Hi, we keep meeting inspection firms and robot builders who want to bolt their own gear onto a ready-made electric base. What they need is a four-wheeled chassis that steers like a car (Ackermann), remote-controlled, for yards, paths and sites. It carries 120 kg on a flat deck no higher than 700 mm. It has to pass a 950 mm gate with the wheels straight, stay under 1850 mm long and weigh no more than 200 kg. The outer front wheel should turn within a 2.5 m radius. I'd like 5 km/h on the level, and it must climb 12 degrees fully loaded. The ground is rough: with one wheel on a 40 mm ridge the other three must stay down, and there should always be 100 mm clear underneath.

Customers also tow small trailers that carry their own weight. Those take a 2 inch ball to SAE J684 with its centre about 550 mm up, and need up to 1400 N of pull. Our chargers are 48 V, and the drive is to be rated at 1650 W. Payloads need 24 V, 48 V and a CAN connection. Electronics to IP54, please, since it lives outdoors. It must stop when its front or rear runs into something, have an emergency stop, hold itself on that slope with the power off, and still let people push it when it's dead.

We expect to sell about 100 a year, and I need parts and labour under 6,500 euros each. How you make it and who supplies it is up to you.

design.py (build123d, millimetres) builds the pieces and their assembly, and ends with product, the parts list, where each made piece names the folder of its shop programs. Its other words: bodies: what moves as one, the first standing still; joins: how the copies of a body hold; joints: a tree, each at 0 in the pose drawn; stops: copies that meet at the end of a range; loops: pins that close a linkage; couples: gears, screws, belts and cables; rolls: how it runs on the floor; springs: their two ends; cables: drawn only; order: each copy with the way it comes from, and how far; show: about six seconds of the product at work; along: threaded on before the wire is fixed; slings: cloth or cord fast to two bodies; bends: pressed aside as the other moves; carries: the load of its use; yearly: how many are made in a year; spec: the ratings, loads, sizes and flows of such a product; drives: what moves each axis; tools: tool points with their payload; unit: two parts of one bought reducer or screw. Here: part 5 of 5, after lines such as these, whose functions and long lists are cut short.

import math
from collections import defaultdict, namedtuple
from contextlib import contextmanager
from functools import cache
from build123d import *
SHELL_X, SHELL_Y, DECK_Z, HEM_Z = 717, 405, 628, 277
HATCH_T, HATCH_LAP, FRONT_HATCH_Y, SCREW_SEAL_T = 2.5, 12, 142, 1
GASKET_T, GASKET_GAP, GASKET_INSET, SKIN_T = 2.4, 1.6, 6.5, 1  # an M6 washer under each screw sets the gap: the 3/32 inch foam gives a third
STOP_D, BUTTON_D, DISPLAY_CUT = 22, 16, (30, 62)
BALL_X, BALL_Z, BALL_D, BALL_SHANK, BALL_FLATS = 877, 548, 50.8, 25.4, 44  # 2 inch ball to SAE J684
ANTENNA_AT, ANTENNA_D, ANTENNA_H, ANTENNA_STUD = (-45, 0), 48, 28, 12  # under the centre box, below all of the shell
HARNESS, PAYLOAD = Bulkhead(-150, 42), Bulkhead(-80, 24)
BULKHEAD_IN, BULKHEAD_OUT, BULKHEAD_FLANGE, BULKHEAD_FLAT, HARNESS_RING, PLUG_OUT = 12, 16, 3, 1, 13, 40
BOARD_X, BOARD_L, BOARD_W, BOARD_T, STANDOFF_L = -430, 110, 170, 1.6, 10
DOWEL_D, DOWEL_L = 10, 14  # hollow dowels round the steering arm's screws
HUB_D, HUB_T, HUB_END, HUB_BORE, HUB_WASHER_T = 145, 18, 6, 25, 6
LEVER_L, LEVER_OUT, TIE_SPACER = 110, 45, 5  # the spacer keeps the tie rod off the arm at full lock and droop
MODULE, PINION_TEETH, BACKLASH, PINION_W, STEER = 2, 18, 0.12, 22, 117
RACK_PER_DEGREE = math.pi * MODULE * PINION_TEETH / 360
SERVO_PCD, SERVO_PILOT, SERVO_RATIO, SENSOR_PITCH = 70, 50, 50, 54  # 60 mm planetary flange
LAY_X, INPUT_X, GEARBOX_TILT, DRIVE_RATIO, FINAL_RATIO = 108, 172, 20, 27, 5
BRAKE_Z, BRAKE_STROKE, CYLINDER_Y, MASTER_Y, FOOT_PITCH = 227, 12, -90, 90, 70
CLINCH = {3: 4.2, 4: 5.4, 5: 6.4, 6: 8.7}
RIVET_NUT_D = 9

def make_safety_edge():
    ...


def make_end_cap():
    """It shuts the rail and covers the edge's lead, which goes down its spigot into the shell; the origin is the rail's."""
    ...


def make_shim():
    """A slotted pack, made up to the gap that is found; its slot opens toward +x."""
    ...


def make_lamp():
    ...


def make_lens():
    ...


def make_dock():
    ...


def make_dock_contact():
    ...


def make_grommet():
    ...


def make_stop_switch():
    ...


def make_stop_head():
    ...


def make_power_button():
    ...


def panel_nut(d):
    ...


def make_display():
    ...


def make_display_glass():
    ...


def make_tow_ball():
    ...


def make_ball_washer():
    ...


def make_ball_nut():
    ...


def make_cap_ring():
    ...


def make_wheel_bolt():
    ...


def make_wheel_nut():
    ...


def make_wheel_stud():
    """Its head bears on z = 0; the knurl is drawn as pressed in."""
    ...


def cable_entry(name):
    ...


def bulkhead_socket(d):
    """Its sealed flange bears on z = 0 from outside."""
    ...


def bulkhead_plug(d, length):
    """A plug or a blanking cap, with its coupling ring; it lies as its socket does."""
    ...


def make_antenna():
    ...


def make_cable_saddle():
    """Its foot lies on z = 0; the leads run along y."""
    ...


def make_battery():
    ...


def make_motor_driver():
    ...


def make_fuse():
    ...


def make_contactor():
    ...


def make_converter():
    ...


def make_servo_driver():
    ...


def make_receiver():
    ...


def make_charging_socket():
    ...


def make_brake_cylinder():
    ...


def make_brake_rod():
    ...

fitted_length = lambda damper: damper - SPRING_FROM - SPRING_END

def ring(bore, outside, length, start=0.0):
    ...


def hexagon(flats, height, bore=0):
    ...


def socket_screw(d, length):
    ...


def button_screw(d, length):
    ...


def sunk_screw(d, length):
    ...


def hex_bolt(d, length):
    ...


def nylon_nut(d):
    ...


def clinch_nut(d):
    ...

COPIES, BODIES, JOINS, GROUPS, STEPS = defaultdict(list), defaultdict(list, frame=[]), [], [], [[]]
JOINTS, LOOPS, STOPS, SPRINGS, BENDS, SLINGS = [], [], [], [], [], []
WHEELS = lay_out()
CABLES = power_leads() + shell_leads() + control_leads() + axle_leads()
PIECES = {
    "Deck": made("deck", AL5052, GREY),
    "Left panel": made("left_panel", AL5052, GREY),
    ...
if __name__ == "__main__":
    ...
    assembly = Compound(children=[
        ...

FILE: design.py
        *[spot * make_brake_cylinder() for spot in COPIES["Brake cylinder"]],  # Brake cylinder
        *[spot * make_brake_rod() for spot in COPIES["Brake rod"]],  # Brake rod
        *[spot * make_battery() for spot in COPIES["Battery"]],  # Battery
        *[spot * make_motor_driver() for spot in COPIES["Motor driver"]],  # Motor driver
        *[spot * make_fuse() for spot in COPIES["Fuse"]],  # Fuse
        *[spot * make_contactor() for spot in COPIES["Contactor"]],  # Contactor
        *[spot * make_converter() for spot in COPIES["Converter"]],  # Converter
        *[spot * make_servo_driver() for spot in COPIES["Servo driver"]],  # Servo driver
        *[spot * make_receiver() for spot in COPIES["Receiver"]],  # Receiver
        *[spot * make_antenna() for spot in COPIES["Antenna"]],  # Antenna
        *[spot * panel_nut(ANTENNA_STUD) for spot in COPIES["Antenna nut"]],  # Antenna nut
        *[spot * make_charging_socket() for spot in COPIES["Charging socket"]],  # Charging socket
        *[spot * bulkhead_socket(HARNESS.d) for spot in COPIES["Harness socket"]],  # Harness socket
        *[spot * panel_nut(HARNESS.d) for spot in COPIES["Harness nut"]],  # Harness nut
        *[spot * bulkhead_plug(HARNESS.d, PLUG_OUT) for spot in COPIES["Harness plug"]],  # Harness plug
        *[spot * bulkhead_socket(PAYLOAD.d) for spot in COPIES["Payload socket"]],  # Payload socket
        *[spot * panel_nut(PAYLOAD.d) for spot in COPIES["Payload nut"]],  # Payload nut
        *[spot * bulkhead_plug(PAYLOAD.d, BULKHEAD_OUT + 6) for spot in COPIES["Payload cap"]],  # Payload cap
        *[spot * cable_entry("steering") for spot in COPIES["Steering entry"]],  # Steering entry
        *[spot * cable_entry("box") for spot in COPIES["Box entry"]],  # Box entry
        *[spot * cable_entry("axle") for spot in COPIES["Axle entry"]],  # Axle entry
        *[spot * make_cable_saddle() for spot in COPIES["Cable saddle"]],  # Cable saddle
        *[spot * make_grommet() for spot in COPIES["Grommet"]],  # Grommet
        *[spot * make_lamp() for spot in COPIES["Lamp"]],  # Lamp
        *[spot * make_lens() for spot in COPIES["Amber lens"]],  # Amber lens
        *[spot * make_lens() for spot in COPIES["Blue lens"]],  # Blue lens
        *[spot * make_safety_edge() for spot in COPIES["Safety edge"]],  # Safety edge
        *[spot * make_end_cap() for spot in COPIES["End cap"]],  # End cap
        *[spot * make_shim() for spot in COPIES["Shim"]],  # Shim
        *[spot * make_dock() for spot in COPIES["Dock"]],  # Dock
        *[spot * make_dock_contact() for spot in COPIES["Dock contact"]],  # Dock contact
        *[spot * sunk_screw(3, 8) for spot in COPIES["Contact screw"]],  # Contact screw
        *[spot * make_stop_switch() for spot in COPIES["Stop switch"]],  # Stop switch
        *[spot * make_stop_head() for spot in COPIES["Stop head"]],  # Stop head
        *[spot * panel_nut(STOP_D) for spot in COPIES["Stop nut"]],  # Stop nut
        *[spot * make_power_button() for spot in COPIES["Power button"]],  # Power button
        *[spot * panel_nut(BUTTON_D) for spot in COPIES["Button nut"]],  # Button nut
        *[spot * make_display() for spot in COPIES["Display"]],  # Display
        *[spot * make_display_glass() for spot in COPIES["Display glass"]],  # Display glass
        *[spot * make_tow_ball() for spot in COPIES["Tow ball"]],  # Tow ball
        *[spot * make_ball_washer() for spot in COPIES["Ball washer"]],  # Ball washer
        *[spot * make_ball_nut() for spot in COPIES["Ball nut"]],  # Ball nut
        *[spot * make_wheel_bolt() for spot in COPIES["Wheel bolt"]],  # Wheel bolt
        *[spot * ring(6, RIVET_NUT_D, 13, -13) for spot in COPIES["Rivet nut"]],  # Rivet nut
        *[spot * socket_screw(12, 60) for spot in COPIES["Pivot bolt"]],  # Pivot bolt
        *[spot * socket_screw(12, 60) for spot in COPIES["Upper kingpin bolt"]],  # Upper kingpin bolt
        *[spot * socket_screw(12, 65) for spot in COPIES["Tie bolt"]],  # Tie bolt
        *[spot * socket_screw(12, 50) for spot in COPIES["Hitch bolt"]],  # Hitch bolt
        *[spot * socket_screw(10, 30) for spot in COPIES["Screw M10"]],  # Screw M10
        *[spot * socket_screw(8, 20) for spot in COPIES["Screw M8"]],  # Screw M8
        *[spot * socket_screw(6, 16) for spot in COPIES["Screw M6"]],  # Screw M6
        *[spot * socket_screw(6, 25) for spot in COPIES["Tee screw"]],  # Tee screw
        *[spot * socket_screw(5, 12) for spot in COPIES["Screw M5"]],  # Screw M5
        *[spot * socket_screw(5, 16) for spot in COPIES["Screw M5 long"]],  # Screw M5 long
        *[spot * socket_screw(4, 12) for spot in COPIES["Screw M4"]],  # Screw M4
        *[spot * socket_screw(3, 6) for spot in COPIES["Screw M3"]],  # Screw M3
        *[spot * button_screw(8, 30) for spot in COPIES["Button screw M8"]],  # Button screw M8
        *[spot * button_screw(6, 12) for spot in COPIES["Button screw M6"]],  # Button screw M6
        *[spot * button_screw(5, 8) for spot in COPIES["Button screw M5"]],  # Button screw M5
        *[spot * button_screw(4, 8) for spot in COPIES["Lamp screw"]],  # Lamp screw
        *[spot * hex_bolt(8, 20) for spot in COPIES["Disc screw"]],  # Disc screw
        *[spot * hex_bolt(10, 25) for spot in COPIES["Caliper bolt"]],  # Caliper bolt
        *[spot * nylon_nut(12) for spot in COPIES["Pivot nut"]],  # Pivot nut
        *[spot * nylon_nut(16) for spot in COPIES["Hub nut"]],  # Hub nut
        *[spot * hexagon(18, 6, 12) for spot in COPIES["Lock nut"]],  # Lock nut
        *[spot * make_wheel_nut() for spot in COPIES["Wheel nut"]],  # Wheel nut
        *[spot * ring(17, 40, HUB_WASHER_T) for spot in COPIES["Hub washer"]],  # Hub washer
        *[spot * make_wheel_stud() for spot in COPIES["Wheel stud"]],  # Wheel stud
        *[spot * clinch_nut(4) for spot in COPIES["Clinch nut M4"]],  # Clinch nut M4
        *[spot * clinch_nut(5) for spot in COPIES["Clinch nut M5"]],  # Clinch nut M5
        *[spot * clinch_nut(6) for spot in COPIES["Clinch nut M6"]],  # Clinch nut M6
        *[spot * ring(6.4, 12, GASKET_GAP) for spot in COPIES["Gasket stop"]],  # Gasket stop
        *[spot * make_cap_ring() for spot in COPIES["Cap ring"]],  # Cap ring
        *[spot * ring(12.2, 18, TIE_SPACER) for spot in COPIES["Tie spacer"]],  # Tie spacer
        *[spot * ring(6.7, 10, SCREW_SEAL_T) for spot in COPIES["Screw seal"]],  # Screw seal
        *[spot * ring(8.3, DOWEL_D - 0.02, DOWEL_L, -DOWEL_L / 2) for spot in COPIES["Hollow dowel"]],  # Hollow dowel
        *[spot * ring(3, CLINCH[3], STANDOFF_L) for spot in COPIES["Standoff"]],  # Standoff
    ])

WHEEL_SPEED = 350  # degrees a second: 5.7 km/h
# Every screw and stud without a nylon-insert nut or a lock nut is set with medium thread locker.
product = {
    "name": "Ackermann robot chassis",
    "yearly": 100,
    "pieces": PIECES,
    "bodies": dict(BODIES),
    "joins": JOINS,
    "joints": JOINTS,
    "loops": LOOPS,
    "stops": STOPS,
    "springs": SPRINGS,
    "bends": BENDS,
    "slings": SLINGS,
    "couples": [
        {"follows": "rack", "drive": "steering", "ratio": RACK_PER_DEGREE, "between": ["Rack-1", "Pinion-1"]},
        {"follows": "servo rotor", "drive": "steering", "ratio": SERVO_RATIO, "between": ["Servo rotor-1", "Servo output-1"], "unit": True},
        {"follows": "left rear wheel", "drive": "drive", "ratio": 1, "between": ["Side gear-1", "Differential pinion-1"], "unit": True},
        {"follows": "right rear wheel", "drive": "drive", "ratio": 1, "between": ["Side gear-2", "Differential pinion-2"], "unit": True},
        {"follows": "layshaft", "drive": "drive", "ratio": -FINAL_RATIO, "between": ["Layshaft-1", "Differential cage-1"], "unit": True},
        {"follows": "drive rotor", "drive": "layshaft", "ratio": -DRIVE_RATIO / FINAL_RATIO, "between": ["Input pinion-1", "Layshaft-1"], "unit": True}],
    "drives": [
        # The motor brake's 540 N m, 270 a wheel, size the splines and half-shafts.
        {"joint": "drive", "by": ["Motor stator-1", "Motor rotor-1"], "rated": 245, "peak": 405, "speed": WHEEL_SPEED, "brake": True},
        {"joint": "steering", "by": ["Servo stator-1", "Servo rotor-1"], "rated": 29, "peak": 58, "speed": 360},
        {"joint": "brake", "by": ["Brake cylinder-1", "Brake rod-1"], "rated": 750, "peak": 1000, "speed": 30}],
    "rolls": {"along": [-1, 0, 0], "wheels": WHEELS, "driven_by": "left rear wheel"},
    "tools": [{"on": "Deck-1", "at": [0, 0, DECK_Z], "payload_kg": 120}],
    "carries": [{"on": ["Deck-1"], "newtons": 1180}],  # equipment is bolted down by the deck's M6 screws, whose nuts sit in the tub's rim and beams
    # Supply rails
    #   48 V, 80 A    battery > fuse box > contactor > motor driver, in 10 mm2; the driver's 15 A output feeds the servo driver, in 2 x 1.5 mm2
    #   48 V, 10 A    fuse box > converter, in 2 x 1.5 mm2; charging socket and docking plate > the battery's charge inputs, in 2 x 4 mm2
    #   48 V, 10 A    fuse box > rear payload socket, in 2 x 1.5 mm2
    #   24 V, 5 A     converter > controller board, which makes 5 V (0.5 A) and 3.3 V; the power button switches all but the brake cylinder
    #   24 V, 5 A     converter > front payload socket, which also carries the user's CAN bus; the user's cables come in by the grommets in the slopes
    # Loads and inputs
    #   drive motor, 65 A peak      motor driver, three leads of 10 mm2; its encoder: the same driver; both through the axle entry
    #   motor brake, 24 V 1 A       board, output "motor brake", through the axle entry; a 33 V clamp lets it close in 40 ms when its current is cut
    #   steering servo, 15 A peak   servo driver, 4 x 1.5 mm2; its encoder: the same driver; both through the steering entry
    #   angle sensor, 5 V           board, input "angle sensor", through the steering entry
    #   brake cylinder, 24 V 2.5 A  board, supply and drive bus in one lead, through the box entry
    #   drivers, battery, display   board, drive bus (CAN); the battery reports charge, temperature and a charger at socket or dock, which bars driving
    #   receiver, 5 V               board, SBUS input; its antenna hangs under the centre box, on a coaxial lead through the box entry
    #   four lamps, 24 V 0.1 A      board, three outputs; like all that sits in the shell, by way of the two harness plugs
    #   stop button                 one contact feeds the contactor's coil and the motor brake, the other both drivers' safe torque off; the board reads both, and the contactor's mirror contact
    #   safety edges                front and rear each feed the motor driver's enable input for that direction, and an input of the board, which closes the brake;
    #                               after a reset by radio or CAN the robot can back away from an edge that is still pressed
    "cables": CABLES,
    "order": GROUPS + STEPS[0],  # leads and hoses of the chassis go in before the shell, and the brakes are bled; the shell is wired aside and plugged in
    "show": [{"move": {"drive": 150}, "seconds": 1.2},
             {"move": {"drive": 200, "left lower arm": 10}, "seconds": 0.5},
             {"move": {"drive": 300, "left lower arm": 0}, "seconds": 0.5},
             {"move": {"drive": 370, "left rear damper stroke": -30, "right rear damper stroke": -10}, "seconds": 0.5},
             {"move": {"drive": 440, "left rear damper stroke": 0, "right rear damper stroke": 0, "brake": BRAKE_STROKE}, "seconds": 0.6},
             {"move": {"steering": STEER, "brake": 0}, "seconds": 0.8},
             {"move": {"steering": -STEER}, "seconds": 1.2},
             {"move": {"steering": 0}, "seconds": 0.7}],
    # The ball bears the drive's peak pull, under which a centred payload keeps 280 N on the front wheels. Until the driver confirms that load, or that no trailer is on,
    # the controller holds the motor to 29 A: a pull of 700 N, which leaves 260 N on them with the deck empty.
    "spec": {"size": [1661, None, None], "grams": 200000, "volts": 48, "watts": 1650, "ip": 54,  # the tub is the sealed room; the rest of the shell is open below
             "loads": [{"on": "Tow ball-1", "newtons": 1400, "way": [1, 0, 0], "at": [BALL_X, 0, BALL_Z]}]}}
